We build take-out cells for injection moulding shops, and every customer's moulding needs its own gripper on the robot.
We want one vacuum suction cup gripper frame, built to order and set to each moulding by hand.

1. Volume: 150 a year, in small lots. A middle-priced product: cost counts, but so does quick delivery.
2. Payload: 2.8 kg where weight and acceleration act along the cups, 1.4 kg where either acts across them. Allow 10 m/s² on top of gravity and a safety factor of two, on dry plastic. State what is left with release agent.
3. Mouldings: up to 70 °C, with smooth patches 50 mm across that slope by up to 8°. The cups must span at least 250 x 300 mm.
4. Setting with hand keys: each cup moves at least 25 mm one way, 50 mm the other and 40 mm in height.
5. Each cup yields at least 15 mm on contact and returns by itself in any attitude.
6. Supply: two switched vacuum lines, 60 kPa below atmosphere, and nothing else. Half the cups must be able to let go first. Our customers stock 6 mm tube.
7. Customers must be able to fit replacement cups from any pneumatics dealer.
8. At most 5 kg with the tool half of the robot coupling, 600 x 600 mm over the hoses, and 300 mm from the robot's face.
9. The robot's coupling has a 100 mm face. It takes four 14 mm pins, 16 mm long, on a 76 mm circle from 0°, and locks in a 10 mm groove 2 to 6 mm from the face. Eight 5 mm air passages lie on the same circle from 22.5°. A 6 mm key hole lies on a 52 mm circle at 292.5°.
10. Without that coupling, the frame must bolt to an ISO 9409-1-50-4-M6 flange.

We saw, mill, turn, laser-cut, bend, weld and print in house. Suppliers cast, mould plastics and rubber, wind springs, plate and anodise; dealers supply profiles and pneumatics.

# The design

**What the payload asks of the cups**

1. **Six cups, 42 mm across.** With gravity, 2.8 kg sees about 20 m/s², or 56 N; the safety factor makes it 112 N. A bellows cup that fits a 50 mm patch is about 20 mm wide at its inner fold. Counting only that area, it holds π/4 x 20² mm² x 0.06 MPa = 19 N. Four cups would carry 1.9 kg; six hold 113 N and carry 2.8 kg. Across the cups, a friction of 0.5 leaves 9.5 N each, or 1.4 kg.

2. **Two rows of three, one vacuum line to each row.** Either row can let go first. The other then holds half the rating, for a moulding centred on it. The rows stand 240 mm apart and the outer cups 290 mm apart, so the lips span 282 x 332 mm.

**A frame that can be reset**

3. **Slotted rails, not a drilled plate.** A plate would need new holes for each moulding. The rails are stock 25 mm extrusion in 6063-T6. The slot mouth is 6.2 mm wide, so a 6 mm tube sinks into it, and the slot takes a 10 x 5 mm nut bar.

4. **Three layers of rail, not one plane.** Rails butted in one plane would need machined ends and exact lengths. Here two central rails lie nearest the robot, two side rails cross them, and two end rails close the frame on top. Every end is a plain saw cut. The price is 50 mm more depth. Frame and load weigh about 7.2 kg together, and at 20 m/s² put up to 48 N on each of the four central overhangs, since the cups' centre lies 13 mm off the robot's axis. With a lever of 120 mm and a section modulus near 1,200 mm³, the stress is under 5 MPa.

5. **Milled cross connectors.** Each is a 42 mm square, 11 mm thick, with a 5.5 mm deep channel in each face. The channels hold the rails square, and the rails touch in the window where the channels meet. Two M4 screws go into each rail.

6. **A bracket with two long slots for each cup.** One pair of M5 screws frees both directions. Across the rail a bracket moves 60 mm; a middle one with its sleeve set low can lose the last 4 mm outwards, where the sleeve meets a connector. Along it, the middle brackets move 32 mm and the outer ones at least 46 mm before a tie or corner nut stops them. Two M3 screws in each side rail limit the middle bracket, because its stem strokes down between the central rails; at the limit the sleeve clears them by 0.5 mm. The head of a cable tie on one central rail can take 5 mm from that travel when the sleeve is set low.

**A stem that yields and comes back**

7. **A sprung stem under each bellows.** Bellows alone would have to spend their travel on height differences and keep none for tilt. A 14.7 mm aluminium rod slides 20 mm in a brass sleeve with a bought polymer bush. The slit clamp grips the sleeve over 10 mm of its 56 mm, which leaves 44 mm of height setting between its chamfers.

8. **Vacuum enters the side of the head, and the rod is solid.** A hollow rod would need both a stop and a hose fitting at its tail. The tail is a hexagon running in a hexagonal hole, so the hose elbow keeps its aim to about 1°.

9. **Spring: 0.61 N/mm, 7.9 N out and 20 N in.** The hard case is a level stem with its share of 1.4 kg on the lip, 2.3 N. Counting on the 20 mm bush alone, with a lever of 120 mm, the reactions add up to 30 N. At a friction of 0.2 that is 6 N of drag, plus a little for the stem's own weight. The margin is thin, and thinner still with the cups tilted a little upwards.

10. **Weakest section: the 6.3 mm relief behind the rod's M8 stud.** 9.5 N x 93 mm / 24.5 mm³ = 36 MPa. Doubled for the notch, that is 72 MPa against a fatigue strength near 95 MPa for 6061-T6. Tightening the stud adds to it, so its torque has yet to be worked out.

11. **A G1/4 port for the cup.** Our cup is nitrile rubber and snaps over a barbed nipple. A dealer's cup with a G1/4 stud screws into the same port.

**Meeting the robot**

12. **An adapter plate and a separate coupling body.** The plate carries the ISO spigot, bolt circle and dowel hole, so it fits either the coupling or a bare flange. Two 6 mm tongues in the central rails' slots square the frame. The key pin stands out 12 mm; docked any other way round, the tool stops 12 mm short and can't lock.

**Hoses that follow the stems**

13. **6 x 4 mm polyurethane tube, two push-in tees to a row.** Each stem has its own loop with slack for the stroke, aimed at a radius of 20 mm or more. Tubes lie in the rail slots where they can. Two coupling ports take the feeds and six are plugged. The tool has no wiring.

**How the pieces are made**

- Rails: sawn and anodised; only the side rails are also drilled and tapped.
- Connectors, brackets, adapter plate: milled from 6061-T6. At 900 brackets a year a casting die is hard to repay, and the bore would still need machining.
- Sleeves, rods, heads, nipples, tail stops, seat rings, coupling pins: turned. Sleeves and tail stops are also broached.
- Coupling body: turned, then milled and drilled.
- Nut bars: steel bar, drilled, tapped and zinc plated.
- Twin washers: laser-cut stainless sheet.
- Cups: compression moulded. Springs: wound from stainless wire.
- Bought: bushes, end caps, fittings, tube, seals, screws, dowel and key pin, ties.

**Assembly and service**

A nut bar can't enter through the slot mouth, so each hangs slack on its screws while the slot slides over it.

1. Fit pins, key pin, plugs and fittings to the coupling; bolt on the adapter plate.
2. Slide on the central rails, the lower connectors, then the side rails.
3. Build each stem and clamp it in its bracket.
4. Slide on the middle stations, fit their limit screws, then slide on the outer stations.
5. Add the corner connectors and end rails; compare diagonals and tighten.
6. Press in the caps; fit tees, tubes and ties.
7. Set the cups to a sample moulding and leak-test both lines.

Cups pull off by hand. Two clamp screws face an end rail and need a ball-end key from under it.

**Check against the brief**

- 2.8 kg along the cups: not shown yet. The sum gives 113 N against 112 N, with 60 kPa at every cup and the moulding's centre of mass at the cups' centre. Off centre, the rating falls. Pull-test the cup at the pressure that reaches it; under 18.7 N, it needs a wider inner fold.
- 1.4 kg across: to be tested, since it rests on friction of 0.5. With release agent, an estimated 0.8 kg remains.
- Span: met, 282 x 332 mm against 250 x 300 mm.
- Setting: met by the clamps and slots, 27, 56 and 44 mm at the tightest station against 25, 50 and 40 mm. A large move may need a new length of tube; lengths that serve the whole range are still to be found.
- Yield of 15 mm: met, 20 mm. Return in any attitude: to be tested; if a stem sticks, its spring must be stronger.
- 8° slope and 70 °C: to be tested on the cup.
- Separate release and 6 mm tube: met, three cups to a line, all on 6 x 4 mm tube.
- Dealer's cups: met, through G1/4.
- Mass: about 4.4 kg estimated against 5 kg; to be weighed.
- Size: depth met, 253 mm of 300 mm from the robot's face at the highest setting. The hose loops take about 520 x 520 mm of 600 x 600 mm as drawn; measure them at the outermost settings too.
- Robot coupling and ISO flange: met, with 14 mm pins on a 76 mm circle, air holes from 22.5° and the key at 292.5°; four M6 screws on a 50 mm circle.
- Delivery: not shown; suppliers' lead times must be asked for.
- Cost: not costed. The cup mould serves only 900 cups a year, plus spares, and is the first item to question.

design.py (build123d, millimetres) builds the pieces and their assembly, and ends with product, the parts list, where each made piece names the folder of its shop programs. Its other words: bodies: what moves as one, the first standing still; joins: how the copies of a body hold; joints: a tree, each at 0 in the pose drawn; flexible: thin and springy; stops: copies that meet at the end of a range; springs: their two ends; cables: drawn only; order: each copy with the way it comes from, and how far; show: about six seconds of the product at work; part_of: the larger machine; in_place: wound, tied or threaded where it sits; limbs: a latch, tab or flap that bends as part of its piece; yearly: how many are made in a year; spec: the ratings, loads, sizes and flows of such a product; drives: what moves each axis; tools: tool points with their payload. Part 1 of 2:

FILE: design.py
"""Six-cup vacuum gripper for a take-out robot: a frame of slotted rails, six sprung stems, two vacuum circuits."""

from math import hypot, radians, sin, tan

from build123d import *


UP = (Align.CENTER, Align.CENTER, Align.MIN)
DOWN = (Align.CENTER, Align.CENTER, Align.MAX)

# Threads: major diameter, pitch, tap drill
M3, M4, M5, M6, M8 = (3, 0.5, 2.5), (4, 0.7, 3.3), (5, 0.8, 4.2), (6, 1, 5), (8, 1.25, 6.8)
G18 = (9.73, 0.907, 8.8)  # ISO 228 G1/8
G14 = (13.16, 1.337, 11.8)  # ISO 228 G1/4
CLEAR_M4, CLEAR_M5, CLEAR_M6 = 4.5, 5.5, 6.6
LEAD_IN = 0.4  # chamfer on seats and spigots
TUBE = 6  # polyurethane tube 6 x 4
TUBE_BORE = 4

# Rail section: a stock gripper profile, sawn from bars
RAIL, RAIL_EDGE = 25, 1.5
SLOT_MOUTH, SLOT_LIP = 6.2, 2
SLOT_WIDTH, SLOT_DEPTH, RAIL_WEB = 10.6, 8.7, 1.6  # room for a 10 x 5 nut bar and a screw's tip
SLOT_FLOOR = RAIL / 2 - SLOT_DEPTH
RAIL_CORE, RAIL_VOID, VOID_PITCH = 4.2, 4.5, 17.8  # core hole and four corner voids

# End cap, sold with the profile
CAP_THICK, CAP_EDGE = 3, 0.6
PEG_D, PEG_BORE, PEG_LENGTH, PEG_LEAD = RAIL_VOID - 0.3, 2, 4, 0.3  # two hollow pegs in opposite voids
RIBS, RIB_D, RIB_LEAD = 3, RAIL_VOID + 0.25, 2  # crush ribs on each: a thumb presses the cap home with about 90 N
CENTRE_PEG_D, CENTRE_PEG_LENGTH = RAIL_CORE - 0.1, 6  # a loose peg leads the cap into the core hole
PRY_WIDTH, PRY_DEPTH, PRY_HEIGHT = 10, 3, 1  # a notch for a blade in the lower edge

# Cross connector
CONNECTOR, CONNECTOR_THICK, CONNECTOR_CORNER = 42, 11, 6
CHANNEL = RAIL + 0.2
CONNECTOR_PITCH = 33

# Frame
SIDE_X = 163
FRONT_Y, BACK_Y = -190, 212
CENTRE_Y = 39
SIDE_Y, SIDE_LENGTH = (FRONT_Y + BACK_Y) / 2, BACK_Y - FRONT_Y + CONNECTOR
CROSS_LENGTH = 2 * SIDE_X + CONNECTOR

# Clamp bracket, about the sleeve's axis
BRACKET_WIDTH, BRACKET_THICK, BRACKET_LENGTH, BRACKET_CORNER = 27, 7, 96, 6
CLAMP_BORE, CLAMP_THICK, CLAMP_STEP = 20, 10, 12.5
LUG_X, SLIT = 15.5, 1.5  # the clamp screw takes 2.5 N m; where it faces an end rail, a ball-end key reaches it from under that rail at 15 degrees
SLOT_PITCH, SLOT_FROM, SLOT_TO = 12.5, 20, 85
TWIN_LENGTH, TWIN_WIDTH, TWIN_THICK, TWIN_CORNER, TWIN_HOLE = 24, 11, 1, 1.5, 5.3

# Adapter plate: spigot, bolt circle and dowel hole fit a flange to ISO 9409-1-50-4-M6, on the coupling or straight on a robot
PLATE_X, PLATE_Y, PLATE_THICK, PLATE_CORNER = 100, 110, 8, 3
PLATE_PITCH = 86
TONGUE_WIDTH, TONGUE_LENGTH, TONGUE_HEIGHT = SLOT_MOUTH - 0.2, 74, 1.5  # a tongue in each central rail's slot squares the frame to the robot
BOLT_CIRCLE, SPIGOT, SPIGOT_HEIGHT, RECESS_DEPTH = 50, 31.5, 3, 6
DOWEL, DOWEL_LENGTH, DOWEL_DEPTH = 6, 14, 8
DOWEL_TIGHT, DOWEL_LOOSE = DOWEL - 0.02, DOWEL + 0.03
SINK_D = 13.5

# Nut bars in the slots: length, pitch of the two holes, thread
NUT_WIDTH, NUT_THICK, NUT_BEVEL = 10, 5, 1.2
CONNECTOR_NUT = (41, CONNECTOR_PITCH, M4)
BRACKET_NUT = (36, SLOT_PITCH, M5)
PLATE_NUT = (PLATE_PITCH + 12, PLATE_PITCH, M5)

# Two screws in the floor of each side rail's top slot stop the middle bracket's nut, so that its stem always strokes between the central rails
MIDDLE_TRAVEL = CENTRE_Y - (RAIL + CLAMP_BORE) / 2 - 0.5
LIMIT_HEAD, LIMIT_SEAT = 5.5, 5.8
LIMIT_X = [end * (MIDDLE_TRAVEL + (BRACKET_NUT[0] + LIMIT_HEAD) / 2) - SIDE_Y for end in (-1, 1)]  # from the rail's middle

# Tool half of the robot coupling; the other half belongs to the robot, and has the lock ring, the key's hole and the face seals for the air holes
COUPLING_D, COUPLING_THICK, COUPLING_EDGE = 100, 23, 1
HOLLOW_D, HOLLOW_DEPTH = 36, 14
PORTS, PORT_FLAT, PORT_DEPTH, PORT_TAP = 8, 48.5, 13, 8
PORT_ANGLES = [360 / PORTS * (k + 0.5) for k in range(PORTS)]
PIN_CIRCLE, AIR_HOLE = 76, 5
BOLT_TAP, BOLT_DRILL = 14, 17
PIN_D, PIN_LENGTH, PIN_TIP, PIN_TAPER = 14, 16, 11, 5
PIN_GROOVE_D, PIN_GROOVE_AT, PIN_GROOVE = 10, 2, 4
PILOT_D, PILOT_LENGTH, PILOT_DEPTH, PILOT_PLAY = 10, 5, 6, 0.05
PIN_TAP, PIN_DRILL = 11, 13.5
COUNTERBORE_D, COUNTERBORE_DEPTH = 10, 6
KEY_CIRCLE, KEY_ANGLE, KEY_LENGTH = 52, PORT_ANGLES[6], 20  # the key pin: turned any other way, the tool stops 12 mm short and can't be locked

# Sleeve, measured down from its mouth
SLEEVE_D, SLEEVE_LENGTH, SLEEVE_FOOT, SLEEVE_EDGE = CLAMP_BORE - 0.03, 56, 1.5, 0.3
BUSH_D, BUSH_BORE, BUSH_LENGTH, BUSH_TIGHT = 17, 15, 20, 0.06  # plain bearing to ISO 3547
SLEEVE_BORE, SLEEVE_FLOOR, GUIDE_HEX = 15.5, 8, 10  # the hexagon in the floor keeps the rod from turning

SEAT_D, SEAT_FLANGE, SEAT_SPIGOT, SEAT_HEIGHT, SEAT_BORE, SEAT_EDGE = 21, 3, 17.3, 7, 15.2, 0.3
STROKE = 20
SPRING_D, SPRING_PRELOAD = 20, 13  # 20 N with the stem in and 7.9 N with it out, which returns a level stem with its load on the lip
SPRING_WIRE, SPRING_COILS = 1.2, 4.5

# Head, measured up from the end of its neck
HEAD, HEAD_HEIGHT, HEAD_CORNER, HEAD_FACE, HEAD_BEVEL = 20, 28, 1, 19.6, 35
NECK_D, NECK_LENGTH, NECK_EDGE = 16.6, 13, 0.2
HEAD_TOP = NECK_LENGTH + HEAD_HEIGHT
PORT_Z = HEAD_TOP - 18
CUP_PORT_TAP, CUP_PORT_DRILL, PASSAGE, PASSAGE_DEPTH = 9.6, 11.7, 6, 20
SIDE_PORT_TAP, SIDE_PORT_DRILL = 7.5, 10
STUD_TAP, STUD_DRILL = 13, 15
SPRING_LENGTH = SEAT_HEIGHT + STROKE + NECK_LENGTH - SEAT_FLANGE

# Rod, measured up from its tail
# Its play leaves room for the hard anodising, the bush's press fit, the mould's heat and a clamp that squeezes the sleeve oval right over the bush
ROD_D = BUSH_BORE - 0.3
ROD_LENGTH = SLEEVE_LENGTH + SEAT_HEIGHT + STROKE
TAIL_LENGTH, TAIL_HEX, TAIL_D = SLEEVE_FLOOR + STROKE + 2, GUIDE_HEX - 0.1, 11.2  # hard anodising takes up a quarter of the play
STUD_LENGTH, STUD_RELIEF, STUD_RELIEF_D = 11, 2, 6.3
TAIL_LEAD, ROD_LEAD, THREAD_LEAD = 0.8, 0.5, 0.9
TAIL_TAP, TAIL_DRILL = 12, 15

# Tail stop
STOP_D, STOP_HEIGHT, STOP_EDGE = 13, 6, 0.8
STOP_THREAD, STOP_RELIEF, STOP_RELIEF_D, STOP_KEY, STOP_KEY_DEPTH = 10, 2, 4.7, 4, 3
STOP_KEY_HOLE, STOP_KEY_DRILL = STOP_KEY + 0.1, STOP_KEY_DEPTH + 0.5  # room for the broach's chips

# Nipple, measured from the underside of its hexagon
SEAL_D, SEAL_BORE, SEAL_THICK = 17, 13.3, 1.5
NIPPLE_HEX, NIPPLE_HEX_HEIGHT, NIPPLE_FACE, NIPPLE_BEVEL = 17, 4.5, 16.6, 30
NIPPLE_THREAD, NIPPLE_RELIEF, NIPPLE_RELIEF_D, NIPPLE_BORE = 9, 2, 11.3, 5
SHANK_D, SHANK_LENGTH, BARB_D, BARB_LAND, BARB_LENGTH, BARB_TIP = 8, 6, 10, 1, 3.5, 6.5

# Bellows cup, measured up from its foot
CUP_D, CUP_HEIGHT, CUP_NECK, CUP_NECK_HEIGHT = 42, 46, 18, 11
FOLD_Z, FOLD_PITCH, WAIST_D = 19.3, 14, 24
FOLD_WALL, LIP = 2.8, 0.6  # the wall, taken radially
GRIP_D, MOUTH_D, MOUTH_DEPTH, CHAMBER_D, CHAMBER_TOP = 6.6, 9, 1.5, 11, 10.2  # stepped bore; the shank squeezes the neck's wall by 12%

# Push-in fittings
FITTING_HEX, FITTING_THREAD, FITTING_D = 13, 5.5, 11.5
RING_D, RING_THICK, RING_NECK, RING_GAP, RING_DEPTH = 12, 2, 8, 0.8, 3
TUBE_DEPTH = 11
ELBOW_NUT, ELBOW_RISE, ELBOW_CORE, ELBOW_ARM = 6, 13, 9, 17
ELBOW_COLLAR, ELBOW_NOSE, ELBOW_NOSE_D = 1, 1.5, 10.5
TEE_ARM, TEE_CORE, TEE_EYE, TEE_PAD = 18, 10, 8, 4
UNION_LENGTH = 14
PLUG_D, PLUG_HEIGHT = 14, 2.5
RING_TOP = RING_GAP + RING_THICK

# Cable tie and label
TIE_WIDTH, TIE_THICK, TIE_HEAD = 3.6, 1, 5.5
TIED_OUT, TIED_UP = 15.5, 1  # where a tie holds its tube, from the rail's axis
LABEL_X, LABEL_Y, LABEL_THICK, LABEL_CORNER = 50, 24, 0.2, 2

# Heights above the floor
COUPLING_Z = PIN_LENGTH
PLATE_Z = COUPLING_Z + COUPLING_THICK
CENTRE_Z = PLATE_Z + PLATE_THICK + RAIL / 2
SIDE_Z = CENTRE_Z + RAIL
END_Z = SIDE_Z + RAIL
BRACKET_Z = SIDE_Z + RAIL / 2

# Stations: row (1 blue, -1 yellow), y, brass above the bracket, bearing of the side port, swing of the elbow from plumb
CUP_X = 120
ROW_Y = (-126, 0, 164)
STATIONS = [(1, ROW_Y[0], 27, 75, 33), (1, ROW_Y[1], 38, 220, -39), (1, ROW_Y[2], 39, 252, -35),
            (-1, ROW_Y[0], 28, 263, 35), (-1, ROW_Y[1], 31, 90, -52), (-1, ROW_Y[2], 39, 298, 45)]
REACH = SIDE_X - CUP_X

# Tees: row, y, dip of the branch below level
TEE_OUT, TEE_UP = 19, 4  # from the side rail's axis
TEES = [(1, -29, 42), (1, 18, 0), (-1, -14, 42), (-1, 62, -5)]
SIDE_TIES = [(1, -90), (1, 76), (-1, -72), (-1, 77)]  # the last one holds a tee
CENTRE_TIES = [-68, 108]


def turned(points):
    """The half section of a round piece, from (radius, z) points."""
    with BuildSketch(Plane.XZ) as half:
        Polygon(*points, align=None)
    return half.sketch


def drill_point(d):
    """Height of the 140 degree cone that a drill leaves."""
    return d / 2 * tan(radians(20))


def blind_hole(d, depth, thread=None, tapped=0):
    """The room of a drilled hole from z = 0 down; with a thread, at its major diameter as far as it is tapped."""
    mouth = [(thread[0] / 2, 0), (thread[0] / 2, -tapped), (d / 2, -tapped)] if thread else [(d / 2, 0)]
    with BuildPart() as hole:
        revolve(turned([(0, 0), *mouth, (d / 2, -depth), (0, -depth - drill_point(d))]), Axis.Z)
    return hole.part


def rail_section():
    lip = RAIL / 2 - SLOT_LIP
    web = RAIL_WEB * sin(radians(45))
    side = [(RAIL / 2, SLOT_MOUTH / 2), (lip, SLOT_MOUTH / 2), (lip, SLOT_WIDTH / 2), (SLOT_WIDTH / 2 + web, SLOT_WIDTH / 2), (SLOT_FLOOR, SLOT_FLOOR - web)]
    with BuildSketch() as section:
        Rectangle(RAIL, RAIL)
        with PolarLocations(0, 4):
            Polygon(*side, *[(x, -y) for x, y in reversed(side)], align=None, mode=Mode.SUBTRACT)
        fillet([v for v in section.vertices() if min(abs(v.X), abs(v.Y)) > lip], RAIL_EDGE)
        fillet([v for v in section.vertices() if abs(min(abs(v.X), abs(v.Y)) - SLOT_MOUTH / 2) < 0.01 and max(abs(v.X), abs(v.Y)) > lip + 0.01], 0.5)
        Circle(RAIL_CORE / 2, mode=Mode.SUBTRACT)
        with GridLocations(VOID_PITCH, VOID_PITCH, 2, 2):
            Circle(RAIL_VOID / 2, mode=Mode.SUBTRACT)
    return section.sketch


def rail(length):
    with BuildPart() as part:
        extrude(Plane.YZ * rail_section(), amount=length / 2, both=True)
    return part.part


def make_side_rail():
    with BuildPart() as part:
        add(rail(SIDE_LENGTH))
        with Locations(*[(x, 0, SLOT_FLOOR) for x in LIMIT_X]):
            Cylinder(LIMIT_SEAT / 2, SLOT_DEPTH, align=UP, mode=Mode.SUBTRACT)
            Cylinder(M3[0] / 2, 2 * SLOT_FLOOR, align=DOWN, mode=Mode.SUBTRACT)
    return part.part


def make_cross_rail():
    return rail(CROSS_LENGTH)


def make_connector():
    """One channel in each face, crossed and half the plate deep, so that the two rails meet in the window."""
    with BuildPart() as part:
        with BuildSketch():
            RectangleRounded(CONNECTOR, CONNECTOR, CONNECTOR_CORNER)
            with PolarLocations(CONNECTOR_PITCH / 2, 4):
                Circle(CLEAR_M4 / 2, mode=Mode.SUBTRACT)
        extrude(amount=CONNECTOR_THICK / 2, both=True)
        Box(CONNECTOR, CHANNEL, CONNECTOR_THICK, align=UP, mode=Mode.SUBTRACT)
        Box(CHANNEL, CONNECTOR, CONNECTOR_THICK, align=DOWN, mode=Mode.SUBTRACT)
        for level, along, across in ((-1, Axis.X, Axis.Y), (0, Axis.Y, Axis.X)):
            chamfer(part.edges().group_by(Axis.Z)[level].filter_by(along).sort_by(across)[1:3], LEAD_IN)
    return part.part


def nut_bar(length, pitch, thread):
    with BuildPart() as part:
        Box(length, NUT_WIDTH, NUT_THICK, align=DOWN)
        chamfer(part.edges().filter_by(Axis.X).group_by(Axis.Z)[0], NUT_BEVEL)
        with GridLocations(pitch, 0, 2, 1):
            Hole(thread[0] / 2)
    return part.part


def make_connector_nut():
    return nut_bar(*CONNECTOR_NUT)


def make_bracket_nut():
    return nut_bar(*BRACKET_NUT)


def make_plate_nut():
    return nut_bar(*PLATE_NUT)


def make_bracket():
    """z = 0 lies on the rail; the arm runs to +x, and the clamp screw enters from -y."""
    lug_z = BRACKET_THICK - CLAMP_THICK / 2
    with BuildPart() as part:
        with BuildSketch(Plane.XZ):
            with Locations((0, BRACKET_THICK)):
                Rectangle(BRACKET_LENGTH, BRACKET_THICK, align=(Align.MIN, Align.MAX))
            with Locations((-LUG_X, lug_z)):
                Rectangle(LUG_X + CLAMP_STEP, CLAMP_THICK, align=(Align.MIN, Align.CENTER))
                Circle(CLAMP_THICK / 2)
        extrude(amount=BRACKET_WIDTH / 2, both=True)
        fillet(part.edges().filter_by(Axis.Z).group_by(Axis.X)[-1], BRACKET_CORNER)
        with BuildSketch():
            Circle(CLAMP_BORE / 2)
            with Locations(((SLOT_FROM + SLOT_TO) / 2, 0)), GridLocations(0, SLOT_PITCH, 1, 2):
                SlotCenterToCenter(SLOT_TO - SLOT_FROM, CLEAR_M5)
        extrude(amount=CLAMP_THICK, both=True, mode=Mode.SUBTRACT)
        chamfer(part.edges().filter_by(GeomType.CIRCLE).filter_by(lambda e: abs(e.radius - CLAMP_BORE / 2) < 0.01).group_by(Axis.Z)[-1], LEAD_IN)
        with Locations((-LUG_X, 0, lug_z)):
            Box(2 * LUG_X, SLIT, 2 * CLAMP_THICK, mode=Mode.SUBTRACT)
        with Locations(Plane.XZ.shift_origin((-LUG_X, 0, lug_z))):
            Cylinder(CLEAR_M5 / 2, BRACKET_WIDTH, align=UP, mode=Mode.SUBTRACT)
            Cylinder(M5[0] / 2, BRACKET_WIDTH, align=DOWN, mode=Mode.SUBTRACT)
    return part.part


def make_twin_washer():
    with BuildPart() as part:
        with BuildSketch():
            RectangleRounded(TWIN_LENGTH, TWIN_WIDTH, TWIN_CORNER)
            with GridLocations(SLOT_PITCH, 0, 2, 1):
                Circle(TWIN_HOLE / 2, mode=Mode.SUBTRACT)
        extrude(amount=TWIN_THICK)
    return part.part


def make_sleeve():
    r, floor = SLEEVE_D / 2, SLEEVE_FLOOR - SLEEVE_LENGTH
    with BuildPart() as part:
        revolve(turned([(0, 0), (r - SLEEVE_EDGE, 0), (r, -SLEEVE_EDGE), (r, SLEEVE_FOOT - SLEEVE_LENGTH), (r - SLEEVE_FOOT, -SLEEVE_LENGTH), (0, -SLEEVE_LENGTH)]), Axis.Z)
        add(blind_hole(SLEEVE_BORE, -floor), mode=Mode.SUBTRACT)
        CounterSinkHole(BUSH_D / 2, BUSH_D / 2 + LEAD_IN, BUSH_LENGTH, 90)
        with BuildSketch():
            RegularPolygon(GUIDE_HEX / 2, 6, major_radius=False)
        extrude(amount=-SLEEVE_LENGTH, mode=Mode.SUBTRACT)
    return part.part


def make_bush():
    with BuildPart() as part:
        Cylinder((BUSH_D + BUSH_TIGHT) / 2, BUSH_LENGTH, align=DOWN)
        chamfer(part.edges().group_by(Axis.Z)[0], 0.4)
        Hole(BUSH_BORE / 2)
    return part.part


def make_seat_ring():
    """Centres the spring, and stops the head's neck at the end of the stroke."""
    with BuildPart() as part:
        Cylinder(SEAT_D / 2, SEAT_FLANGE, align=UP)
        Cylinder(SEAT_SPIGOT / 2, SEAT_HEIGHT, align=UP)
        chamfer(part.edges().group_by(Axis.Z)[-1], SEAT_EDGE)
        Hole(SEAT_BORE / 2)
    return part.part


def make_spring():
    with BuildPart() as part:
        Cylinder(SPRING_D / 2, SPRING_LENGTH, align=UP)
        Hole(SPRING_D / 2 - SPRING_WIRE)
    return part.part


def make_rod():
    r, top = ROD_D / 2, ROD_LENGTH + STUD_LENGTH
    with BuildPart() as part:
        revolve(turned([(0, 0), (TAIL_D / 2 - TAIL_LEAD, 0), (TAIL_D / 2, TAIL_LEAD), (TAIL_D / 2, TAIL_LENGTH), (r - ROD_LEAD, TAIL_LENGTH), (r, TAIL_LENGTH + ROD_LEAD),
                        (r, ROD_LENGTH), (STUD_RELIEF_D / 2, ROD_LENGTH), (STUD_RELIEF_D / 2, ROD_LENGTH + STUD_RELIEF), (M8[0] / 2, ROD_LENGTH + STUD_RELIEF),
                        (M8[0] / 2, top - THREAD_LEAD), (M8[0] / 2 - THREAD_LEAD, top), (0, top)]), Axis.Z)
        with BuildSketch():
            Circle(r + 1)
            RegularPolygon(TAIL_HEX / 2, 6, major_radius=False, mode=Mode.SUBTRACT)
        extrude(amount=TAIL_LENGTH, mode=Mode.SUBTRACT)
        add(blind_hole(M6[2], TAIL_DRILL, M6, TAIL_TAP), rotation=(180, 0, 0), mode=Mode.SUBTRACT)
    return part.part


def make_head():
    """Square bar with turned ends: G1/4 for the nipple on top, G1/8 for the elbow at +x, M8 for the rod below."""
    bevel = (HEAD - HEAD_FACE / 2) * tan(radians(HEAD_BEVEL))
    with BuildPart() as part:
        with BuildSketch():
            RectangleRounded(HEAD, HEAD, HEAD_CORNER)
        extrude(amount=HEAD_TOP)
        revolve(turned([(0, 0), (NECK_D / 2 - NECK_EDGE, 0), (NECK_D / 2, NECK_EDGE), (NECK_D / 2, NECK_LENGTH), (HEAD_FACE / 2, NECK_LENGTH), (HEAD, NECK_LENGTH + bevel),
                        (HEAD, HEAD_TOP - bevel), (HEAD_FACE / 2, HEAD_TOP), (0, HEAD_TOP)]), Axis.Z, mode=Mode.INTERSECT)
        with Locations((0, 0, HEAD_TOP)):
            add(blind_hole(G14[2], CUP_PORT_DRILL, G14, CUP_PORT_TAP), mode=Mode.SUBTRACT)
            add(blind_hole(PASSAGE, PASSAGE_DEPTH), mode=Mode.SUBTRACT)
        with Locations((HEAD / 2, 0, PORT_Z)):
            add(blind_hole(G18[2], SIDE_PORT_DRILL, G18, SIDE_PORT_TAP), rotation=(0, 90, 0), mode=Mode.SUBTRACT)
        add(blind_hole(M8[2], STUD_DRILL, M8, STUD_TAP), rotation=(180, 0, 0), mode=Mode.SUBTRACT)
    return part.part


def make_tail_stop():
    """z = 0 bears on the rod's tail and, with the stem out, on the sleeve's foot."""
    r = STOP_D / 2
    with BuildPart() as part:
        revolve(turned([(0, -STOP_HEIGHT), (r - STOP_EDGE, -STOP_HEIGHT), (r, STOP_EDGE - STOP_HEIGHT), (r, 0), (STOP_RELIEF_D / 2, 0), (STOP_RELIEF_D / 2, STOP_RELIEF),
                        (M6[0] / 2, STOP_RELIEF), (M6[0] / 2, STOP_THREAD - THREAD_LEAD), (M6[0] / 2 - THREAD_LEAD, STOP_THREAD), (0, STOP_THREAD)]), Axis.Z)
        with BuildSketch(Plane.XY.offset(-STOP_HEIGHT)):
            RegularPolygon(STOP_KEY / 2, 6, major_radius=False)
        extrude(amount=STOP_KEY_DEPTH, mode=Mode.SUBTRACT)
        with Locations((0, 0, -STOP_HEIGHT)):
            add(blind_hole(STOP_KEY_HOLE, STOP_KEY_DRILL), rotation=(180, 0, 0), mode=Mode.SUBTRACT)
    return part.part


def make_nipple():
    flat, barb = NIPPLE_FACE / 2, NIPPLE_HEX_HEIGHT + SHANK_LENGTH
    bevel = 2 * tan(radians(NIPPLE_BEVEL))
    with BuildPart() as part:
        with BuildSketch(Plane.XY.offset(-NIPPLE_THREAD)):
            RegularPolygon(NIPPLE_HEX / 2, 6, major_radius=False)
        extrude(amount=NIPPLE_THREAD + barb + BARB_LENGTH)
        revolve(turned([(NIPPLE_BORE / 2, -NIPPLE_THREAD), (G14[0] / 2 - THREAD_LEAD, -NIPPLE_THREAD), (G14[0] / 2, THREAD_LEAD - NIPPLE_THREAD), (G14[0] / 2, -NIPPLE_RELIEF),
                        (NIPPLE_RELIEF_D / 2, -NIPPLE_RELIEF), (NIPPLE_RELIEF_D / 2, 0), (flat, 0), (flat + 2, bevel), (flat + 2, NIPPLE_HEX_HEIGHT - bevel),
                        (flat, NIPPLE_HEX_HEIGHT), (SHANK_D / 2, NIPPLE_HEX_HEIGHT), (SHANK_D / 2, barb), (BARB_D / 2, barb), (BARB_D / 2, barb + BARB_LAND),
                        (BARB_TIP / 2, barb + BARB_LENGTH), (NIPPLE_BORE / 2, barb + BARB_LENGTH)]), Axis.Z, mode=Mode.INTERSECT)
    return part.part


def make_seal():
    with BuildPart() as part:
        Cylinder(SEAL_D / 2, SEAL_THICK, align=UP)
        Hole(SEAL_BORE / 2)
    return part.part


def cup_section():
    crest, root = CUP_D / 2 + 0.75, WAIST_D / 2 - 2  # the corners of the zigzag, before they are rounded
    crests = [(crest, FOLD_Z + k * FOLD_PITCH) for k in (0, 1)]
    roots = [(root, FOLD_Z + FOLD_PITCH / 2), (root, (crests[1][1] + CUP_HEIGHT - LIP) / 2)]
    inner_crests, inner_roots = ([(r - FOLD_WALL, z) for r, z in row] for row in (crests, roots))
    shoulder = (CUP_NECK / 2, CUP_NECK_HEIGHT)
    with BuildSketch() as half:
        Polygon((MOUTH_D / 2, 0), (CUP_NECK / 2, 0), shoulder, crests[0], roots[0], crests[1], roots[1], (CUP_D / 2, CUP_HEIGHT - LIP), (CUP_D / 2, CUP_HEIGHT),
                (CUP_D / 2 - LIP, CUP_HEIGHT), inner_roots[1], inner_crests[1], inner_roots[0], inner_crests[0], (CHAMBER_D / 2, CHAMBER_TOP), (CHAMBER_D / 2, SHANK_LENGTH),
                (GRIP_D / 2, SHANK_LENGTH), (GRIP_D / 2, MOUTH_DEPTH), (MOUTH_D / 2, MOUTH_DEPTH), align=None)
        for corners, radius in (([shoulder], 6), (crests, 0.9), (roots, 2.2), (inner_crests, 0.7), (inner_roots, 3.2)):
            fillet([v for v in half.vertices() if any(hypot(v.X - r, v.Y - z) < 0.01 for r, z in corners)], radius)
    return Plane.XZ * half.sketch


def make_cup():
    with BuildPart() as part:
        revolve(cup_section(), Axis.Z)
    return part.part


def make_adapter_plate():
    with BuildPart() as part:
        with BuildSketch():
            RectangleRounded(PLATE_X, PLATE_Y, PLATE_CORNER)
            with GridLocations(PLATE_PITCH, 2 * CENTRE_Y, 2, 2):
                Circle(CLEAR_M5 / 2, mode=Mode.SUBTRACT)
            with Locations((0, BOLT_CIRCLE / 2)):
                Circle(DOWEL_LOOSE / 2, mode=Mode.SUBTRACT)
        extrude(amount=PLATE_THICK)
        chamfer(part.edges().group_by(Axis.Z)[0].filter_by(GeomType.CIRCLE).filter_by(lambda e: e.radius == DOWEL_LOOSE / 2), LEAD_IN)
        Cylinder((SPIGOT - PILOT_PLAY) / 2, SPIGOT_HEIGHT, align=DOWN)
        with BuildSketch(Plane.XY.offset(PLATE_THICK)):
            with GridLocations(0, 2 * CENTRE_Y, 1, 2):
                SlotOverall(TONGUE_LENGTH, TONGUE_WIDTH)
        extrude(amount=TONGUE_HEIGHT)
        chamfer(part.edges().group_by(Axis.Z)[0] + part.edges().group_by(Axis.Z)[-1], LEAD_IN)
        with Locations((0, 0, PLATE_THICK)), PolarLocations(BOLT_CIRCLE / 2, 4, 45):
            CounterSinkHole(CLEAR_M6 / 2, SINK_D / 2, counter_sink_angle=90)
    return part.part


def dowel_seat():
    """A reamed hole with its lead-in, from z = 0 down."""
    r = DOWEL_TIGHT / 2
    with BuildPart() as seat:
        revolve(turned([(0, 0), (r + LEAD_IN, 0), (r, -LEAD_IN), (r, -DOWEL_DEPTH), (0, -DOWEL_DEPTH - drill_point(DOWEL_TIGHT))]), Axis.Z)
    return seat.part


def make_coupling_body():
    """z = 0 is the robot's face: each air hole in it meets a G1/8 port in the rim."""
    r, top, recess = COUPLING_D / 2, COUPLING_THICK, SPIGOT / 2
    with BuildPart() as part:
        revolve(turned([(0, HOLLOW_DEPTH), (HOLLOW_D / 2, HOLLOW_DEPTH), (HOLLOW_D / 2, COUPLING_EDGE), (HOLLOW_D / 2 + COUPLING_EDGE, 0), (r - COUPLING_EDGE, 0), (r, COUPLING_EDGE),
                        (r, top - COUPLING_EDGE), (r - COUPLING_EDGE, top), (recess + LEAD_IN, top), (recess, top - LEAD_IN), (recess, top - RECESS_DEPTH),
                        (0, top - RECESS_DEPTH)]), Axis.Z)
        with BuildSketch():
            Circle(COUPLING_D)
            RegularPolygon(PORT_FLAT, PORTS, major_radius=False, mode=Mode.SUBTRACT)
        extrude(amount=top, mode=Mode.SUBTRACT)
        with Locations((0, 0, top / 2)), PolarLocations(PORT_FLAT, PORTS, PORT_ANGLES[0]):
            add(blind_hole(G18[2], PORT_DEPTH, G18, PORT_TAP), rotation=(0, 90, 0), mode=Mode.SUBTRACT)
        with PolarLocations(PIN_CIRCLE / 2, PORTS, PORT_ANGLES[0]):
            add(blind_hole(AIR_HOLE, top / 2), rotation=(180, 0, 0), mode=Mode.SUBTRACT)
        with PolarLocations(PIN_CIRCLE / 2, 4):
            Cylinder(PILOT_D / 2, PILOT_DEPTH, align=UP, mode=Mode.SUBTRACT)
            Cone(PILOT_D / 2 + LEAD_IN, 1, PILOT_D / 2 + LEAD_IN - 1, align=UP, mode=Mode.SUBTRACT)
        with PolarLocations(KEY_CIRCLE / 2, 1, KEY_ANGLE):
            add(dowel_seat(), rotation=(180, 0, 0), mode=Mode.SUBTRACT)
        with Locations((0, 0, top)):
            with PolarLocations(PIN_CIRCLE / 2, 4):
                CounterBoreHole(CLEAR_M5 / 2, COUNTERBORE_D / 2, COUNTERBORE_DEPTH)
            with PolarLocations(BOLT_CIRCLE / 2, 4, 45):
                add(blind_hole(M6[2], BOLT_DRILL, M6, BOLT_TAP), mode=Mode.SUBTRACT)
            with Locations((0, BOLT_CIRCLE / 2)):
                add(dowel_seat(), mode=Mode.SUBTRACT)
    return part.part


def make_coupling_pin():
    """z = 0 bears on the coupling; the robot's lock ring takes the groove."""
    r, pilot, groove = PIN_D / 2, (PILOT_D - PILOT_PLAY) / 2, PIN_GROOVE_AT + PIN_GROOVE
    with BuildPart() as part:
        revolve(turned([(0, -PIN_LENGTH), (PIN_TIP / 2, -PIN_LENGTH), (r, PIN_TAPER - PIN_LENGTH), (r, -groove), (PIN_GROOVE_D / 2, -groove), (PIN_GROOVE_D / 2, -PIN_GROOVE_AT),
                        (r, -PIN_GROOVE_AT), (r, 0), (pilot, 0), (pilot, PILOT_LENGTH - LEAD_IN), (pilot - LEAD_IN, PILOT_LENGTH), (0, PILOT_LENGTH)]), Axis.Z)
        with Locations((0, 0, PILOT_LENGTH)):
            add(blind_hole(M5[2], PIN_DRILL, M5, PIN_TAP), mode=Mode.SUBTRACT)
    return part.part


def make_label():
    with BuildPart() as part:
        with BuildSketch():
            RectangleRounded(LABEL_X, LABEL_Y, LABEL_CORNER)
        extrude(amount=LABEL_THICK)
    return part.part


# Bought parts

def cap_screw(thread, length):
    """ISO 4762."""
    d = thread[0]
    head, key = {3: (LIMIT_HEAD, 2.5), 4: (7, 3), 5: (8.5, 4)}[d]
    with BuildPart() as part:
        Cylinder(head / 2, d, align=UP)
        Cylinder(d / 2, length, align=DOWN)
        chamfer(part.edges().group_by(Axis.Z)[0] + part.edges().group_by(Axis.Z)[-1], d / 10)
        with BuildSketch(Plane.XY.offset(d)):
            RegularPolygon(key / 2, 6, major_radius=False)
        extrude(amount=-0.55 * d, mode=Mode.SUBTRACT)
    return part.part


def make_sunk_screw():
    """ISO 10642 M6x20."""
    with BuildPart() as part:
        revolve(turned([(0, 0), (0, -20), (2.4, -20), (3, -19.4), (3, -3.72), (6.72, 0)]), Axis.Z)
        with BuildSketch():
            RegularPolygon(2, 6, major_radius=False)
        extrude(amount=-2.5, mode=Mode.SUBTRACT)
    return part.part


def dowel(length):
    """ISO 2338."""
    with BuildPart() as part:
        Cylinder(DOWEL / 2, length, align=UP)
        chamfer(part.edges().filter_by(GeomType.CIRCLE), 0.6)
    return part.part


def make_dowel():
    return dowel(DOWEL_LENGTH)


def make_key_pin():
    return dowel(KEY_LENGTH)


def ribbed_peg():
    with BuildPart() as part:
        with BuildSketch():
            Circle(PEG_D / 2)
            with PolarLocations(PEG_D / 2, RIBS, 60):
                Circle((RIB_D - PEG_D) / 2)
        extrude(amount=-PEG_LENGTH)
        revolve(turned([(PEG_BORE / 2, 0), (RIB_D / 2 + 0.1, 0), (RIB_D / 2 + 0.1, RIB_LEAD - PEG_LENGTH), (PEG_D / 2 - PEG_LEAD, -PEG_LENGTH), (PEG_BORE / 2, -PEG_LENGTH)]),
                Axis.Z, mode=Mode.INTERSECT)
    return part.part


def make_end_cap():
    with BuildPart() as part:
        with BuildSketch():
            RectangleRounded(RAIL, RAIL, RAIL_EDGE)
        extrude(amount=CAP_THICK, taper=1)
        Cylinder(CENTRE_PEG_D / 2, CENTRE_PEG_LENGTH, align=DOWN)
        chamfer(part.edges().group_by(Axis.Z)[-1], CAP_EDGE)
        chamfer(part.edges().group_by(Axis.Z)[0], PEG_LEAD)
        with Locations((0, -RAIL / 2)):
            Box(PRY_WIDTH, 2 * PRY_DEPTH, PRY_HEIGHT, align=UP, mode=Mode.SUBTRACT)
        with Locations(*[(end * VOID_PITCH / 2, end * VOID_PITCH / 2) for end in (1, -1)]):
            add(ribbed_peg())
    return part.part


def push_in_port():
    """The room for the release ring and the tube, from a fitting's mouth at z = 0 down."""
    with BuildPart() as part:
        Cylinder(RING_NECK / 2, RING_DEPTH, align=DOWN)
        Cylinder(TUBE / 2, TUBE_DEPTH, align=DOWN)
    return part.part


def make_release_ring():
    with BuildPart() as part:
        with Locations((0, 0, RING_GAP)):
            Cylinder(RING_D / 2, RING_THICK, align=UP)
            fillet(part.edges().filter_by(GeomType.CIRCLE), 0.6)
            Cylinder(RING_NECK / 2, RING_GAP + RING_DEPTH, align=DOWN)
        Hole(TUBE / 2)
    return part.part


def stud(height, collar=0, nose=0):
    """A G1/8 stud under a hexagon, which seals on the port's face at z = 0; an elbow's has a round collar below the hexagon and a round nose above it."""
    flat, top = FITTING_HEX / 2 - 0.1, height - nose
    with BuildPart() as part:
        with BuildSketch(Plane.XY.offset(collar)):
            RegularPolygon(FITTING_HEX / 2, 6, major_radius=False)
        extrude(amount=top - collar)
        revolve(turned([(0, collar), (flat, collar), (flat + 1.7, collar + 1), (flat + 1.7, top - 1), (flat, top), (0, top)]), Axis.Z, mode=Mode.INTERSECT)
        if collar:
            Cylinder(flat, collar, align=UP)
            Cylinder(ELBOW_NOSE_D / 2, height, align=UP)
        Cylinder(G18[0] / 2, FITTING_THREAD, align=DOWN)
        Hole(TUBE_BORE / 2)
    return part.part


def make_elbow_stud():
    return stud(ELBOW_NUT, ELBOW_COLLAR, ELBOW_NOSE)


def socket(core, length):
    """One arm of a moulded fitting, along z from where the arms meet."""
    with BuildPart() as part:
        revolve(turned([(0, 0), (core / 2, 0), (core / 2, 5), (FITTING_D / 2, 7), (FITTING_D / 2, length), (0, length)]), Axis.Z)
    return part.part


def make_elbow_body():
    """The arms meet at the origin; the stud is at -z and the tube leaves along +x."""
    with BuildPart() as part:
        with Locations((0, 0, ELBOW_NUT - ELBOW_RISE)):
            Cylinder(ELBOW_CORE / 2 + 0.3, ELBOW_RISE - ELBOW_NUT + ELBOW_CORE / 2 + 0.5, align=UP, rotation=(0, 0, 180))
        fillet(part.edges().group_by(Axis.Z)[-1], 3.5)
        add(socket(ELBOW_CORE, ELBOW_ARM), rotation=(0, 90, 0))
        with Locations((ELBOW_ARM, 0, 0)):
            add(push_in_port(), rotation=(0, 90, 0), mode=Mode.SUBTRACT)
        with Locations((0, 0, TUBE_BORE / 2 + 0.3)):
            Cylinder(TUBE_BORE / 2 + 0.2, ELBOW_RISE, align=DOWN, mode=Mode.SUBTRACT)
        Cylinder(TUBE_BORE / 2, ELBOW_ARM, align=UP, rotation=(0, 90, 0), mode=Mode.SUBTRACT)
    return part.part


TEE_PORTS = [Plane(origin=Vector(way) * TEE_ARM, z_dir=way).location for way in ((0, -1, 0), (0, 1, 0), (1, 0, 0))]


def make_tee_body():
    """The run lies along y and the branch along +x, with a round pad where they meet and a fixing eye in each corner."""
    with BuildPart() as part:
        for turn in ((90, 0, 0), (-90, 0, 0)):
            add(socket(TEE_CORE + 1, TEE_ARM), rotation=turn)
        add(socket(TEE_CORE, TEE_ARM), rotation=(0, 90, 0))
        Cylinder(TEE_PAD / 2, FITTING_D + 0.5)
        with Locations((TEE_EYE, 0)), GridLocations(0, 2 * TEE_EYE, 1, 2):
            Cylinder(3.2, 8)
            Cylinder(1.6, 8, mode=Mode.SUBTRACT)
        with Locations(*TEE_PORTS):
            add(push_in_port(), mode=Mode.SUBTRACT)
        Cylinder(TUBE_BORE / 2 + 0.2, 2 * TEE_ARM, rotation=(90, 0, 0), mode=Mode.SUBTRACT)
        Cylinder(TUBE_BORE / 2, TEE_ARM, align=UP, rotation=(0, 90, 0), mode=Mode.SUBTRACT)
    return part.part


def make_union_body():
    with BuildPart() as part:
        add(stud(UNION_LENGTH))
        with Locations((0, 0, UNION_LENGTH)):
            add(push_in_port(), mode=Mode.SUBTRACT)
    return part.part


def make_port_plug():
    with BuildPart() as part:
        Cylinder(PLUG_D / 2, PLUG_HEIGHT, align=UP)
        chamfer(part.edges().group_by(Axis.Z)[-1], 0.5)
        Cylinder(G18[0] / 2, FITTING_THREAD, align=DOWN)
        with BuildSketch(Plane.XY.offset(PLUG_HEIGHT)):
            RegularPolygon(2.5, 6, major_radius=False)
        extrude(amount=-4.5, mode=Mode.SUBTRACT)
    return part.part


def tie(out, above, d):
    """Drawn tight round a rail that runs along z and something round at its +x face."""
    with BuildPart() as part:
        with BuildSketch() as held:
            RectangleRounded(RAIL, RAIL, RAIL_EDGE)
            with Locations((out, above)):
                Circle(d / 2)
            make_hull()
        with BuildSketch():
            offset(held.sketch, TIE_THICK)
        extrude(amount=TIE_WIDTH / 2, both=True)
        with Locations((-RAIL / 2 - TIE_HEAD / 2 - 0.2, RAIL / 2 - TIE_HEAD / 2 + TIE_THICK)):
            Box(TIE_HEAD, TIE_HEAD, TIE_HEAD)
        extrude(held.sketch, amount=TIE_HEAD, both=True, mode=Mode.SUBTRACT)
    return part.part


def make_cable_tie():
    return tie(TIED_OUT, TIED_UP, TUBE)


def make_tee_tie():
    return tie(TEE_OUT, TEE_UP, FITTING_D)


def course(start, points, end):
    """Places and headings of a tube, from the mouth of one fitting to the mouth of another."""
    line = [Vector(p) for p in (spot(start, RING_TOP), *points, spot(end, RING_TOP))]
    headings = [((b - a).normalized() * (c - b).length + (c - b).normalized() * (b - a).length).normalized() for a, b, c in zip(line, line[1:], line[2:])]
    return [tuple(p) for p in line], [z_way(start), *map(tuple, headings), z_way(end * FLIP)]


def hose(start, points, end):
    """A fixed length of tube, pushed home in a fitting at each end."""
    line, headings = course(start, points, end)
    with BuildPart() as part:
        with BuildLine():
            if points:
                Line(spot(start, -TUBE_DEPTH), line[0])
                Spline(*line, tangents=headings, tangent_scalars=[1] * len(line))
                Line(line[-1], spot(end, -TUBE_DEPTH))
            else:
                Line(spot(start, -TUBE_DEPTH), spot(end, -TUBE_DEPTH))
        with BuildSketch(Plane(start * up(-TUBE_DEPTH))):
            Circle(TUBE / 2)
            Circle(TUBE_BORE / 2, mode=Mode.SUBTRACT)
        sweep()
    return part.part


def make_blue_feed():
    return hose(tee_mouths[5], BLUE_FEED, union_mouths[0])


def make_yellow_feed():
    return hose(tee_mouths[11], YELLOW_FEED, union_mouths[1])


def make_blue_link():
    return hose(tee_mouths[1], [], tee_mouths[3])


def make_yellow_link():
    return hose(tee_mouths[6], [], tee_mouths[10])


# Places

def up(z):
    return Location((0, 0, z))


def facing(at, way, x=None):
    return Plane(origin=at, x_dir=x, z_dir=way).location


def z_way(place):
    return tuple(Plane(place).z_dir)


def spot(place, z=0):
    return tuple((place * up(z)).position)


FLIP = Location((0, 0, 0), (180, 0, 0))
QUARTER = Location((0, 0, 0), (0, 0, 90))
ROWS = (1, -1)

side_rails = [Location((row * SIDE_X, SIDE_Y, SIDE_Z)) * QUARTER for row in ROWS]
cross_rails = [Location((0, y, z)) for y, z in ((-CENTRE_Y, CENTRE_Z), (CENTRE_Y, CENTRE_Z), (FRONT_Y, END_Z), (BACK_Y, END_Z))]
caps = [place * facing((end * length / 2, 0, 0), (end, 0, 0), (0, end, 0))
        for places, length in ((side_rails, SIDE_LENGTH), (cross_rails, CROSS_LENGTH)) for place in places for end in (1, -1)]

# Four crossings under the side rails, then four on top; each has a half that is screwed down and one that is screwed up
crossings = [Location((row * SIDE_X, y, SIDE_Z - RAIL / 2)) * QUARTER for y in (-CENTRE_Y, CENTRE_Y) for row in ROWS]
crossings += [Location((row * SIDE_X, y, SIDE_Z + RAIL / 2)) for y in (FRONT_Y, BACK_Y) for row in ROWS]
halves = [place * turn for group in (crossings[:4], crossings[4:]) for turn in (QUARTER, FLIP) for place in group]
connector_screws = [place * Location((end * CONNECTOR_PITCH / 2, 0, CONNECTOR_THICK / 2)) for place in halves for end in (1, -1)]

limit_screws = [place * Location((x, 0, SLOT_FLOOR)) for place in side_rails for x in LIMIT_X]

plate_seats = [Location((0, y, PLATE_Z + PLATE_THICK)) * FLIP for y in (-CENTRE_Y, CENTRE_Y)]
plate_screws = [place * Location((end * PLATE_PITCH / 2, 0, PLATE_THICK)) for place in plate_seats for end in (1, -1)]
pins = [up(COUPLING_Z) * place for place in PolarLocations(PIN_CIRCLE / 2, 4)]
key_pin = Location((0, 0, COUPLING_Z + DOWEL_DEPTH - KEY_LENGTH), (0, 0, KEY_ANGLE)) * Location((KEY_CIRCLE / 2, 0, 0))
ports = [Location((0, 0, COUPLING_Z + COUPLING_THICK / 2), (0, 0, a)) * facing((PORT_FLAT, 0, 0), (1, 0, 0), (0, 1, 0)) for a in PORT_ANGLES]
unions, plugs = ports[:2], ports[2:]

nut_seats = [Location((row * SIDE_X, y, BRACKET_Z)) * QUARTER for row, y, *_ in STATIONS]
bracket_screws = [place * Location((end * SLOT_PITCH / 2, 0, BRACKET_THICK + TWIN_THICK)) for place in nut_seats for end in (1, -1)]
brackets = [Location((row * CUP_X, y, BRACKET_Z), (0, 0, 90 - 90 * row)) for row, y, *_ in STATIONS]
clamp_screws = [place * facing((-LUG_X, -BRACKET_WIDTH / 2, BRACKET_THICK - CLAMP_THICK / 2), (0, -1, 0)) for place in brackets]
sleeves = [Location((row * CUP_X, y, BRACKET_Z + BRACKET_THICK + brass), (0, 0, bearing)) for row, y, brass, bearing, _ in STATIONS]
heads = [place * up(SEAT_HEIGHT + STROKE) for place in sleeves]
nipples = [place * up(HEAD_TOP + SEAL_THICK) for place in heads]
cups = [place * up(NIPPLE_HEX_HEIGHT) for place in nipples]
elbow_studs = [place * facing((HEAD / 2, 0, PORT_Z), (1, 0, 0), (0, 0, -1)) for place in heads]
elbows = [place * Location((0, 0, ELBOW_RISE), (0, 0, station[4])) for place, station in zip(elbow_studs, STATIONS)]
elbow_mouths = [place * facing((ELBOW_ARM, 0, 0), (1, 0, 0)) for place in elbows]

tees = [Location((row * (SIDE_X + TEE_OUT), y, SIDE_Z + TEE_UP), (0, 0, 90 - 90 * row)) * Location((0, 0, 0), (0, dip, 0)) for row, y, dip in TEES]
tee_mouths = [place * port for place in tees for port in TEE_PORTS]
union_mouths = [place * up(UNION_LENGTH) for place in unions]
ties = [facing((row * SIDE_X, y, SIDE_Z), (0, -row, 0), (row, 0, 0)) for row, y in SIDE_TIES]
ties += [facing((x, CENTRE_Y, CENTRE_Z), (1, 0, 0), (0, 1, 0)) for x in CENTRE_TIES]


def in_slot(row, y):
    return (row * (SIDE_X + RAIL / 2 - TUBE / 2), y, SIDE_Z)


def tied(k):
    return spot(ties[k] * Location((TIED_OUT, TIED_UP, 0)))

# The ways of the tubes: from one tee of each circuit to the coupling, and from each elbow to its tee
BLUE_FEED = [(250, 24, 89), (267, 43, 65), (241, 56, 33), (187, 48, 36), (140, 46, 43), (84, 34, 30)]
YELLOW_FEED = [(-227, 70, 87), (-239, 81, 47), (-212, 75, 25), (-129, 57, 60), tied(4), (20, CENTRE_Y + RAIL / 2 - 1, CENTRE_Z), tied(5),
               (156, 59, 61), (181, 88, 48), (166, 118, 34), (106, 129, 26), (49, 98, 26)]
HANGING_Z = 130  # above this a tube rides with its stem
DROPS = [
    (0, [(79, -103, 133), (41, -139, 97), (36, -185, 83), (58, -226, 81), (131, -255, 89), (169, -237, 89), (178, -216, 86), (175, -188, 84), in_slot(1, -155), in_slot(1, -130), tied(0)]),
    (2, [(83, 10, 140), (83, 14, 92), (102, 9, 55), (158, -9, 23), (201, -28, 36), (207, -30, 51)]),
    (4, [(86, 154, 148), (75, 182, 103), (82, 211, 88), (107, 246, 79), (153, 259, 79), (175, 244, 82), (182, 227, 83), in_slot(1, 170), in_slot(1, 140), tied(1)]),
    (7, [(-88, -154, 131), (-71, -181, 80), (-80, -215, 55), (-128, -252, 53), (-169, -238, 71), (-180, -210, 81), in_slot(-1, -160), in_slot(-1, -125), tied(2)]),
    (8, [(-56, 22, 127), (-44, 21, 86), (-55, 22, 46), (-133, 16, 23), (-203, -4, 36), (-207, -8, 45)]),
    (9, [(-74, 163, 148), (-62, 191, 100), (-74, 211, 78), (-117, 233, 60), (-166, 226, 66), (-187, 199, 74), (-189, 135, 86)]),
]

if __name__ == "__main__":
    side_rail, cross_rail, end_cap, connector = make_side_rail(), make_cross_rail(), make_end_cap(), make_connector()
    connector_nut, bracket_nut, plate_nut = make_connector_nut(), make_bracket_nut(), make_plate_nut()
    bracket, twin_washer, sleeve, bush, seat_ring, spring = make_bracket(), make_twin_washer(), make_sleeve(), make_bush(), make_seat_ring(), make_spring()
    rod, head, tail_stop, seal, nipple, cup = make_rod(), make_head(), make_tail_stop(), make_seal(), make_nipple(), make_cup()
    elbow_stud, elbow_body, tee_body, union_body, ring = make_elbow_stud(), make_elbow_body(), make_tee_body(), make_union_body(), make_release_ring()
    coupling_pin, port_plug, cable_tie, sunk_screw = make_coupling_pin(), make_port_plug(), make_cable_tie(), make_sunk_screw()
    m3x8, m4x12, m5x16, m5x20, m5x25 = cap_screw(M3, 8), cap_screw(M4, 12), cap_screw(M5, 16), cap_screw(M5, 20), cap_screw(M5, 25)
    assembly = Compound(children=[
        up(COUPLING_Z) * make_coupling_body(),  # Coupling body-1
        *[place * coupling_pin for place in pins],  # Coupling pin
        *[place * up(COUPLING_THICK - COUNTERBORE_DEPTH) * m5x20 for place in pins],  # Pin screw
        key_pin * make_key_pin(),  # Key pin-1
        *[place * port_plug for place in plugs],  # Port plug
        *[place * union_body for place in unions],  # Union body
        *[place * ring for place in union_mouths],  # Union ring
        Location((0, BOLT_CIRCLE / 2, PLATE_Z - DOWEL_LENGTH / 2)) * make_dowel(),  # Dowel-1
        up(PLATE_Z) * make_adapter_plate(),  # Adapter plate-1
        *[up(PLATE_Z + PLATE_THICK) * place * sunk_screw for place in PolarLocations(BOLT_CIRCLE / 2, 4, 45)],  # Coupling screw
        *[place * up(-SLOT_LIP) * plate_nut for place in plate_seats],  # Plate nut
        *[place * m5x16 for place in plate_screws],  # Plate screw
        *[place * cross_rail for place in cross_rails],  # Cross rail
        *[place * side_rail for place in side_rails],  # Side rail
        *[place * m3x8 for place in limit_screws],  # Limit screw
        *[place * end_cap for place in caps],  # End cap
        *[place * connector for place in crossings],  # Connector
        *[place * up(-SLOT_LIP) * connector_nut for place in halves],  # Connector nut
        *[place * m4x12 for place in connector_screws],  # Connector screw
        *[place * up(-SLOT_LIP) * bracket_nut for place in nut_seats],  # Bracket nut
        *[place * bracket for place in brackets],  # Bracket
        *[place * up(BRACKET_THICK) * twin_washer for place in nut_seats],  # Twin washer
        *[place * m5x16 for place in bracket_screws],  # Bracket screw
        *[place * m5x25 for place in clamp_screws],  # Clamp screw
        *[place * sleeve for place in sleeves],  # Sleeve
        *[place * bush for place in sleeves],  # Bush
        *[place * seat_ring for place in sleeves],  # Seat ring
        *[place * up(SEAT_FLANGE) * spring for place in sleeves],  # Spring
        *[place * up(-SLEEVE_LENGTH) * rod for place in sleeves],  # Rod
        *[place * up(-SLEEVE_LENGTH) * tail_stop for place in sleeves],  # Tail stop
        *[place * head for place in heads],  # Head
        *[place * up(HEAD_TOP) * seal for place in heads],  # Seal
        *[place * nipple for place in nipples],  # Nipple
        *[place * cup for place in cups],  # Cup
        *[place * elbow_stud for place in elbow_studs],  # Elbow stud
        *[place * elbow_body for place in elbows],  # Elbow body
        *[place * ring for place in elbow_mouths],  # Elbow ring
        *[place * tee_body for place in tees],  # Tee body
        *[place * ring for place in tee_mouths],  # Tee ring
        make_blue_link(),  # Blue link-1
        make_blue_feed(),  # Blue feed-1
        make_yellow_link(),  # Yellow link-1
        make_yellow_feed(),  # Yellow feed-1
        *[place * cable_tie for place in ties[:3] + ties[4:]],  # Cable tie
        ties[3] * make_tee_tie(),  # Tee tie-1
        Location((3, CENTRE_Y, CENTRE_Z + RAIL / 2)) * make_label(),  # Label-1
    ])


def copies(name, first, last):
    return [f"{name}-{k}" for k in range(first, last + 1)]


def thread(size, start, end, male=False):
    return {"male": male, "d": size[0], "pitch": size[1], "from": start, "to": end}


def made(folder, material, finish, **more):
    return {"folder": folder, "material": material, "finish": finish, **more}


def nut_threads(length, pitch, size):
    return [thread(size, (end * pitch / 2, 0, 0), (end * pitch / 2, 0, -NUT_THICK)) for end in (1, -1)]


def drop(k, port, points):
    """The tube that moves with stem k, from the seat in its elbow to the seat in a tee."""
    start, end = elbow_mouths[k - 1], tee_mouths[port]
    line, headings = course(start, points, end)
    way = zip([spot(start, -TUBE_DEPTH), *line, spot(end, -TUBE_DEPTH)], [headings[0], *headings, headings[-1]])
    return {"d": TUBE, "finish": BLUE if k <= 3 else YELLOW, "through": [(f"stem {k}" if at[2] > HANGING_Z else "frame", at, heading) for at, heading in way]}


ALUMINIUM, PROFILE, STEEL = "aluminium 6061-T6", "aluminium 6063-T6", "mild steel S235"
SATIN = "#c4c4c2 anodised aluminium"
BLUE, YELLOW, ORANGE, GREY = "#1470dc plastic", "#e6e02d plastic", "#f0561c plastic", "#4a4c4a plastic"
ELBOW, UNION = (f"push-in {kind} G1/8 with captive seal, for 6 mm tube" for kind in ("swivel elbow", "straight fitting"))
TEE = "push-in tee for 6 mm tube"
STUD_THREAD = [thread(G18, (0, 0, 0), (0, 0, -FITTING_THREAD), male=True)]
CUP_PULL, CUP_TILT = 19, 10  # newtons at 60 kPa below atmosphere; degrees by which the bellows give
CUP_SHEAR = 0.5 * CUP_PULL  # newtons across a cup, by friction on dry plastic
# Rating of the six cups, with a safety factor of two and 10 m/s2: 2.8 kg where weight and acceleration act along the stems,
# and 1.4 kg where either acts across them, as in the lift out of an upright mould. Release agent on the moulding brings that down to 0.8 kg.
PAYLOAD = 2.8
LOWEST, HIGHEST = (pick(station[2] for station in STATIONS) for pick in (min, max))
SIX = range(1, 7)
ABOVE, BELOW = (0, 0, 1), (0, 0, -1)


def put(names, way, travel):
    return {"put": [names] if isinstance(names, str) else names, "from": way, "travel": travel}


def each(joint, values=(0,) * 6, part=""):
    return {f"{joint} {k}{part}": value for k, value in enumerate(values, 1)}


def station_steps(k):
    """A station is built aside, with its nut on the bracket's screws, and slides onto the side rail from the nearer end."""
    y = STATIONS[k - 1][1]
    end = 1 if y > SIDE_Y else -1
    elbow = [f"Elbow {part}-{k}" for part in ("stud", "body", "ring")]
    return [{"group": f"guide {k}", "steps": [{"put": [f"Sleeve-{k}"]}, put(f"Bush-{k}", ABOVE, 25)]},
            {"group": f"stem {k}", "steps": [
                {"put": [f"Head-{k}"]}, put(f"Rod-{k}", BELOW, 15), put(f"Spring-{k}", BELOW, 100), put(f"Seat ring-{k}", BELOW, 70), put(f"@guide {k}", BELOW, 60),
                put(f"Tail stop-{k}", BELOW, 15), put(f"Seal-{k}", ABOVE, 5), put(f"Nipple-{k}", ABOVE, 15), put(elbow, z_way(elbow_studs[k - 1]), 10), put(f"Cup-{k}", ABOVE, 15)]},
            {"group": f"station {k}", "steps": [
                {"put": [f"Bracket-{k}"]}, put(f"Twin washer-{k}", ABOVE, 5), put(f"Bracket nut-{k}", BELOW, 10), put(copies("Bracket screw", 2 * k - 1, 2 * k), ABOVE, 20),
                put(f"@stem {k}", ABOVE, 50), put(f"Clamp screw-{k}", z_way(clamp_screws[k - 1]), 30)]},
            put(f"@station {k}", (0, end, 0), SIDE_LENGTH / 2 + end * (SIDE_Y - y) + CONNECTOR)]


def connector_steps(k):
    """A connector takes both its nuts on their screws, and slides onto the lower rail's end with them."""
    lower = k if k <= 4 else k + 4
    way = ((-1) ** (k + 1), 0, 0) if k <= 4 else (0, -1 if k <= 6 else 1, 0)
    steps = [step for n, side, other in ((lower, BELOW, ABOVE), (lower + 4, ABOVE, BELOW))
             for step in (put(f"Connector nut-{n}", side, 10), put(copies("Connector screw", 2 * n - 1, 2 * n), other, 15))]
    return [{"group": f"crossing {k}", "steps": [{"put": [f"Connector-{k}"]}, *steps]}, put(f"@crossing {k}", way, CONNECTOR + 5)]


def tee_steps(colour, first, second, row):
    front, rear = ([f"Tee body-{k}", *copies("Tee ring", 3 * k - 2, 3 * k)] for k in (first, second))
    return [{"group": f"{colour} tees", "steps": [{"put": front}, put(f"{colour} link-1", (0, 1, 0), 20), put(rear, (0, 1, 0), 20)]}, put(f"@{colour} tees", (row, 0, 0), 50)]


def station_joints(k):
    row, y, brass, *_ = STATIONS[k - 1]
    return [{"name": f"rail {k}", "type": "slide", "on": "frame", "moves": f"carriage {k}", "at": spot(nut_seats[k - 1]), "axis": (0, 1, 0), "range": RAIL_RANGES[k - 1],
             "holds_by": [f"Bracket nut-{k}", f"Side rail-{1 + (row < 0)}"]},
            {"name": f"slot {k}", "type": "slide", "on": f"carriage {k}", "moves": f"bracket {k}", "at": spot(nut_seats[k - 1]), "axis": (row, 0, 0),
             "range": [REACH - SLOT_TO, REACH - RAIL / 2 - CLAMP_STEP], "holds_by": [f"Twin washer-{k}", f"Bracket-{k}"]},
            {"name": f"clamp {k}", "type": "turn-slide", "on": f"bracket {k}", "moves": f"sleeve {k}", "at": spot(brackets[k - 1]), "axis": ABOVE,
             "range": {"slide": [-brass, SLEEVE_LENGTH - brass], "turn": [-180, 180]}, "comes_out": True, "holds_by": [f"Bracket-{k}", f"Sleeve-{k}"]},
            {"name": f"stem {k}", "type": "slide", "on": f"sleeve {k}", "moves": f"stem {k}", "at": spot(sleeves[k - 1]), "axis": BELOW, "range": [0, STROKE]}]


# An outer bracket runs from the nut bar of its corner up to a cable tie; with the tie cut it would run on
# A middle one runs between its limit screws, where the tail stop clears the central rails and their connectors at every height and reach.
TO_TIE, TO_CORNER = (BRACKET_WIDTH + TIE_WIDTH) / 2, (BRACKET_NUT[0] + CONNECTOR_NUT[0]) / 2
RAIL_RANGES = [[low - y, high - y] for (_, a), (_, b) in (SIDE_TIES[:2], SIDE_TIES[2:])
               for y, low, high in zip(ROW_Y, (FRONT_Y + TO_CORNER, -MIDDLE_TRAVEL, b + TO_TIE), (a - TO_TIE, MIDDLE_TRAVEL, BACK_Y - TO_CORNER))]

product = {
    "name": "Six-cup vacuum gripper frame",
    "yearly": 150,
    "part_of": "take-out robot",
    "pieces": {
        "Side rail": made("side_rail", PROFILE, SATIN, threads=[thread(M3, (x, 0, SLOT_FLOOR), (x, 0, -SLOT_FLOOR)) for x in LIMIT_X]),
        "Cross rail": made("cross_rail", PROFILE, SATIN),
        "Connector": made("connector", ALUMINIUM, SATIN),
        "Connector nut": made("connector_nut", STEEL, "zinc steel", threads=nut_threads(*CONNECTOR_NUT)),
        "Bracket nut": made("bracket_nut", STEEL, "zinc steel", threads=nut_threads(*BRACKET_NUT)),
        "Plate nut": made("plate_nut", STEEL, "zinc steel", threads=nut_threads(*PLATE_NUT)),
        "Bracket": made("bracket", ALUMINIUM, SATIN),
        "Twin washer": made("twin_washer", "stainless steel 304", "stainless steel"),
        "Sleeve": made("sleeve", "brass C360", "brass"),
        "Seat ring": made("seat_ring", "acetal (POM)", "black plastic"),
        "Spring": made("spring", "stainless steel 304", "stainless steel"),
        "Rod": made("rod", ALUMINIUM, SATIN, threads=[thread(M8, (0, 0, ROD_LENGTH + STUD_RELIEF), (0, 0, ROD_LENGTH + STUD_LENGTH), male=True), thread(M6, (0, 0, 0), (0, 0, TAIL_TAP))]),
        "Head": made("head", ALUMINIUM, SATIN, threads=[thread(M8, (0, 0, 0), (0, 0, STUD_TAP)), thread(G14, (0, 0, HEAD_TOP), (0, 0, HEAD_TOP - CUP_PORT_TAP)),
                                                        thread(G18, (HEAD / 2, 0, PORT_Z), (HEAD / 2 - SIDE_PORT_TAP, 0, PORT_Z))]),
        "Tail stop": made("tail_stop", "free-cutting steel 11SMnPb30", "blackened steel", threads=[thread(M6, (0, 0, STOP_RELIEF), (0, 0, STOP_THREAD), male=True)]),
        "Nipple": made("nipple", ALUMINIUM, "aluminium", threads=[thread(G14, (0, 0, -NIPPLE_RELIEF), (0, 0, -NIPPLE_THREAD), male=True)]),
        "Cup": made("cup", "rubber NBR", "#1c4cc0 rubber"),  # any stock cup with a G1/4 stud also fits the head; hydrogenated nitrile of 55 Shore A
        "Adapter plate": made("adapter_plate", ALUMINIUM, SATIN),
        "Coupling body": made("coupling_body", ALUMINIUM, "black anodised aluminium"),
        "Coupling pin": made("coupling_pin", "stainless steel 303", "stainless steel"),
        "Label": made("label", "PET", "white plastic"),
        "Connector screw": {"bought": "ISO4762 M4x12", "finish": "zinc steel"},
        "Limit screw": {"bought": "ISO4762 M3x8", "finish": "zinc steel"},
        "Bracket screw": {"bought": "ISO4762 M5x16", "finish": "zinc steel"},
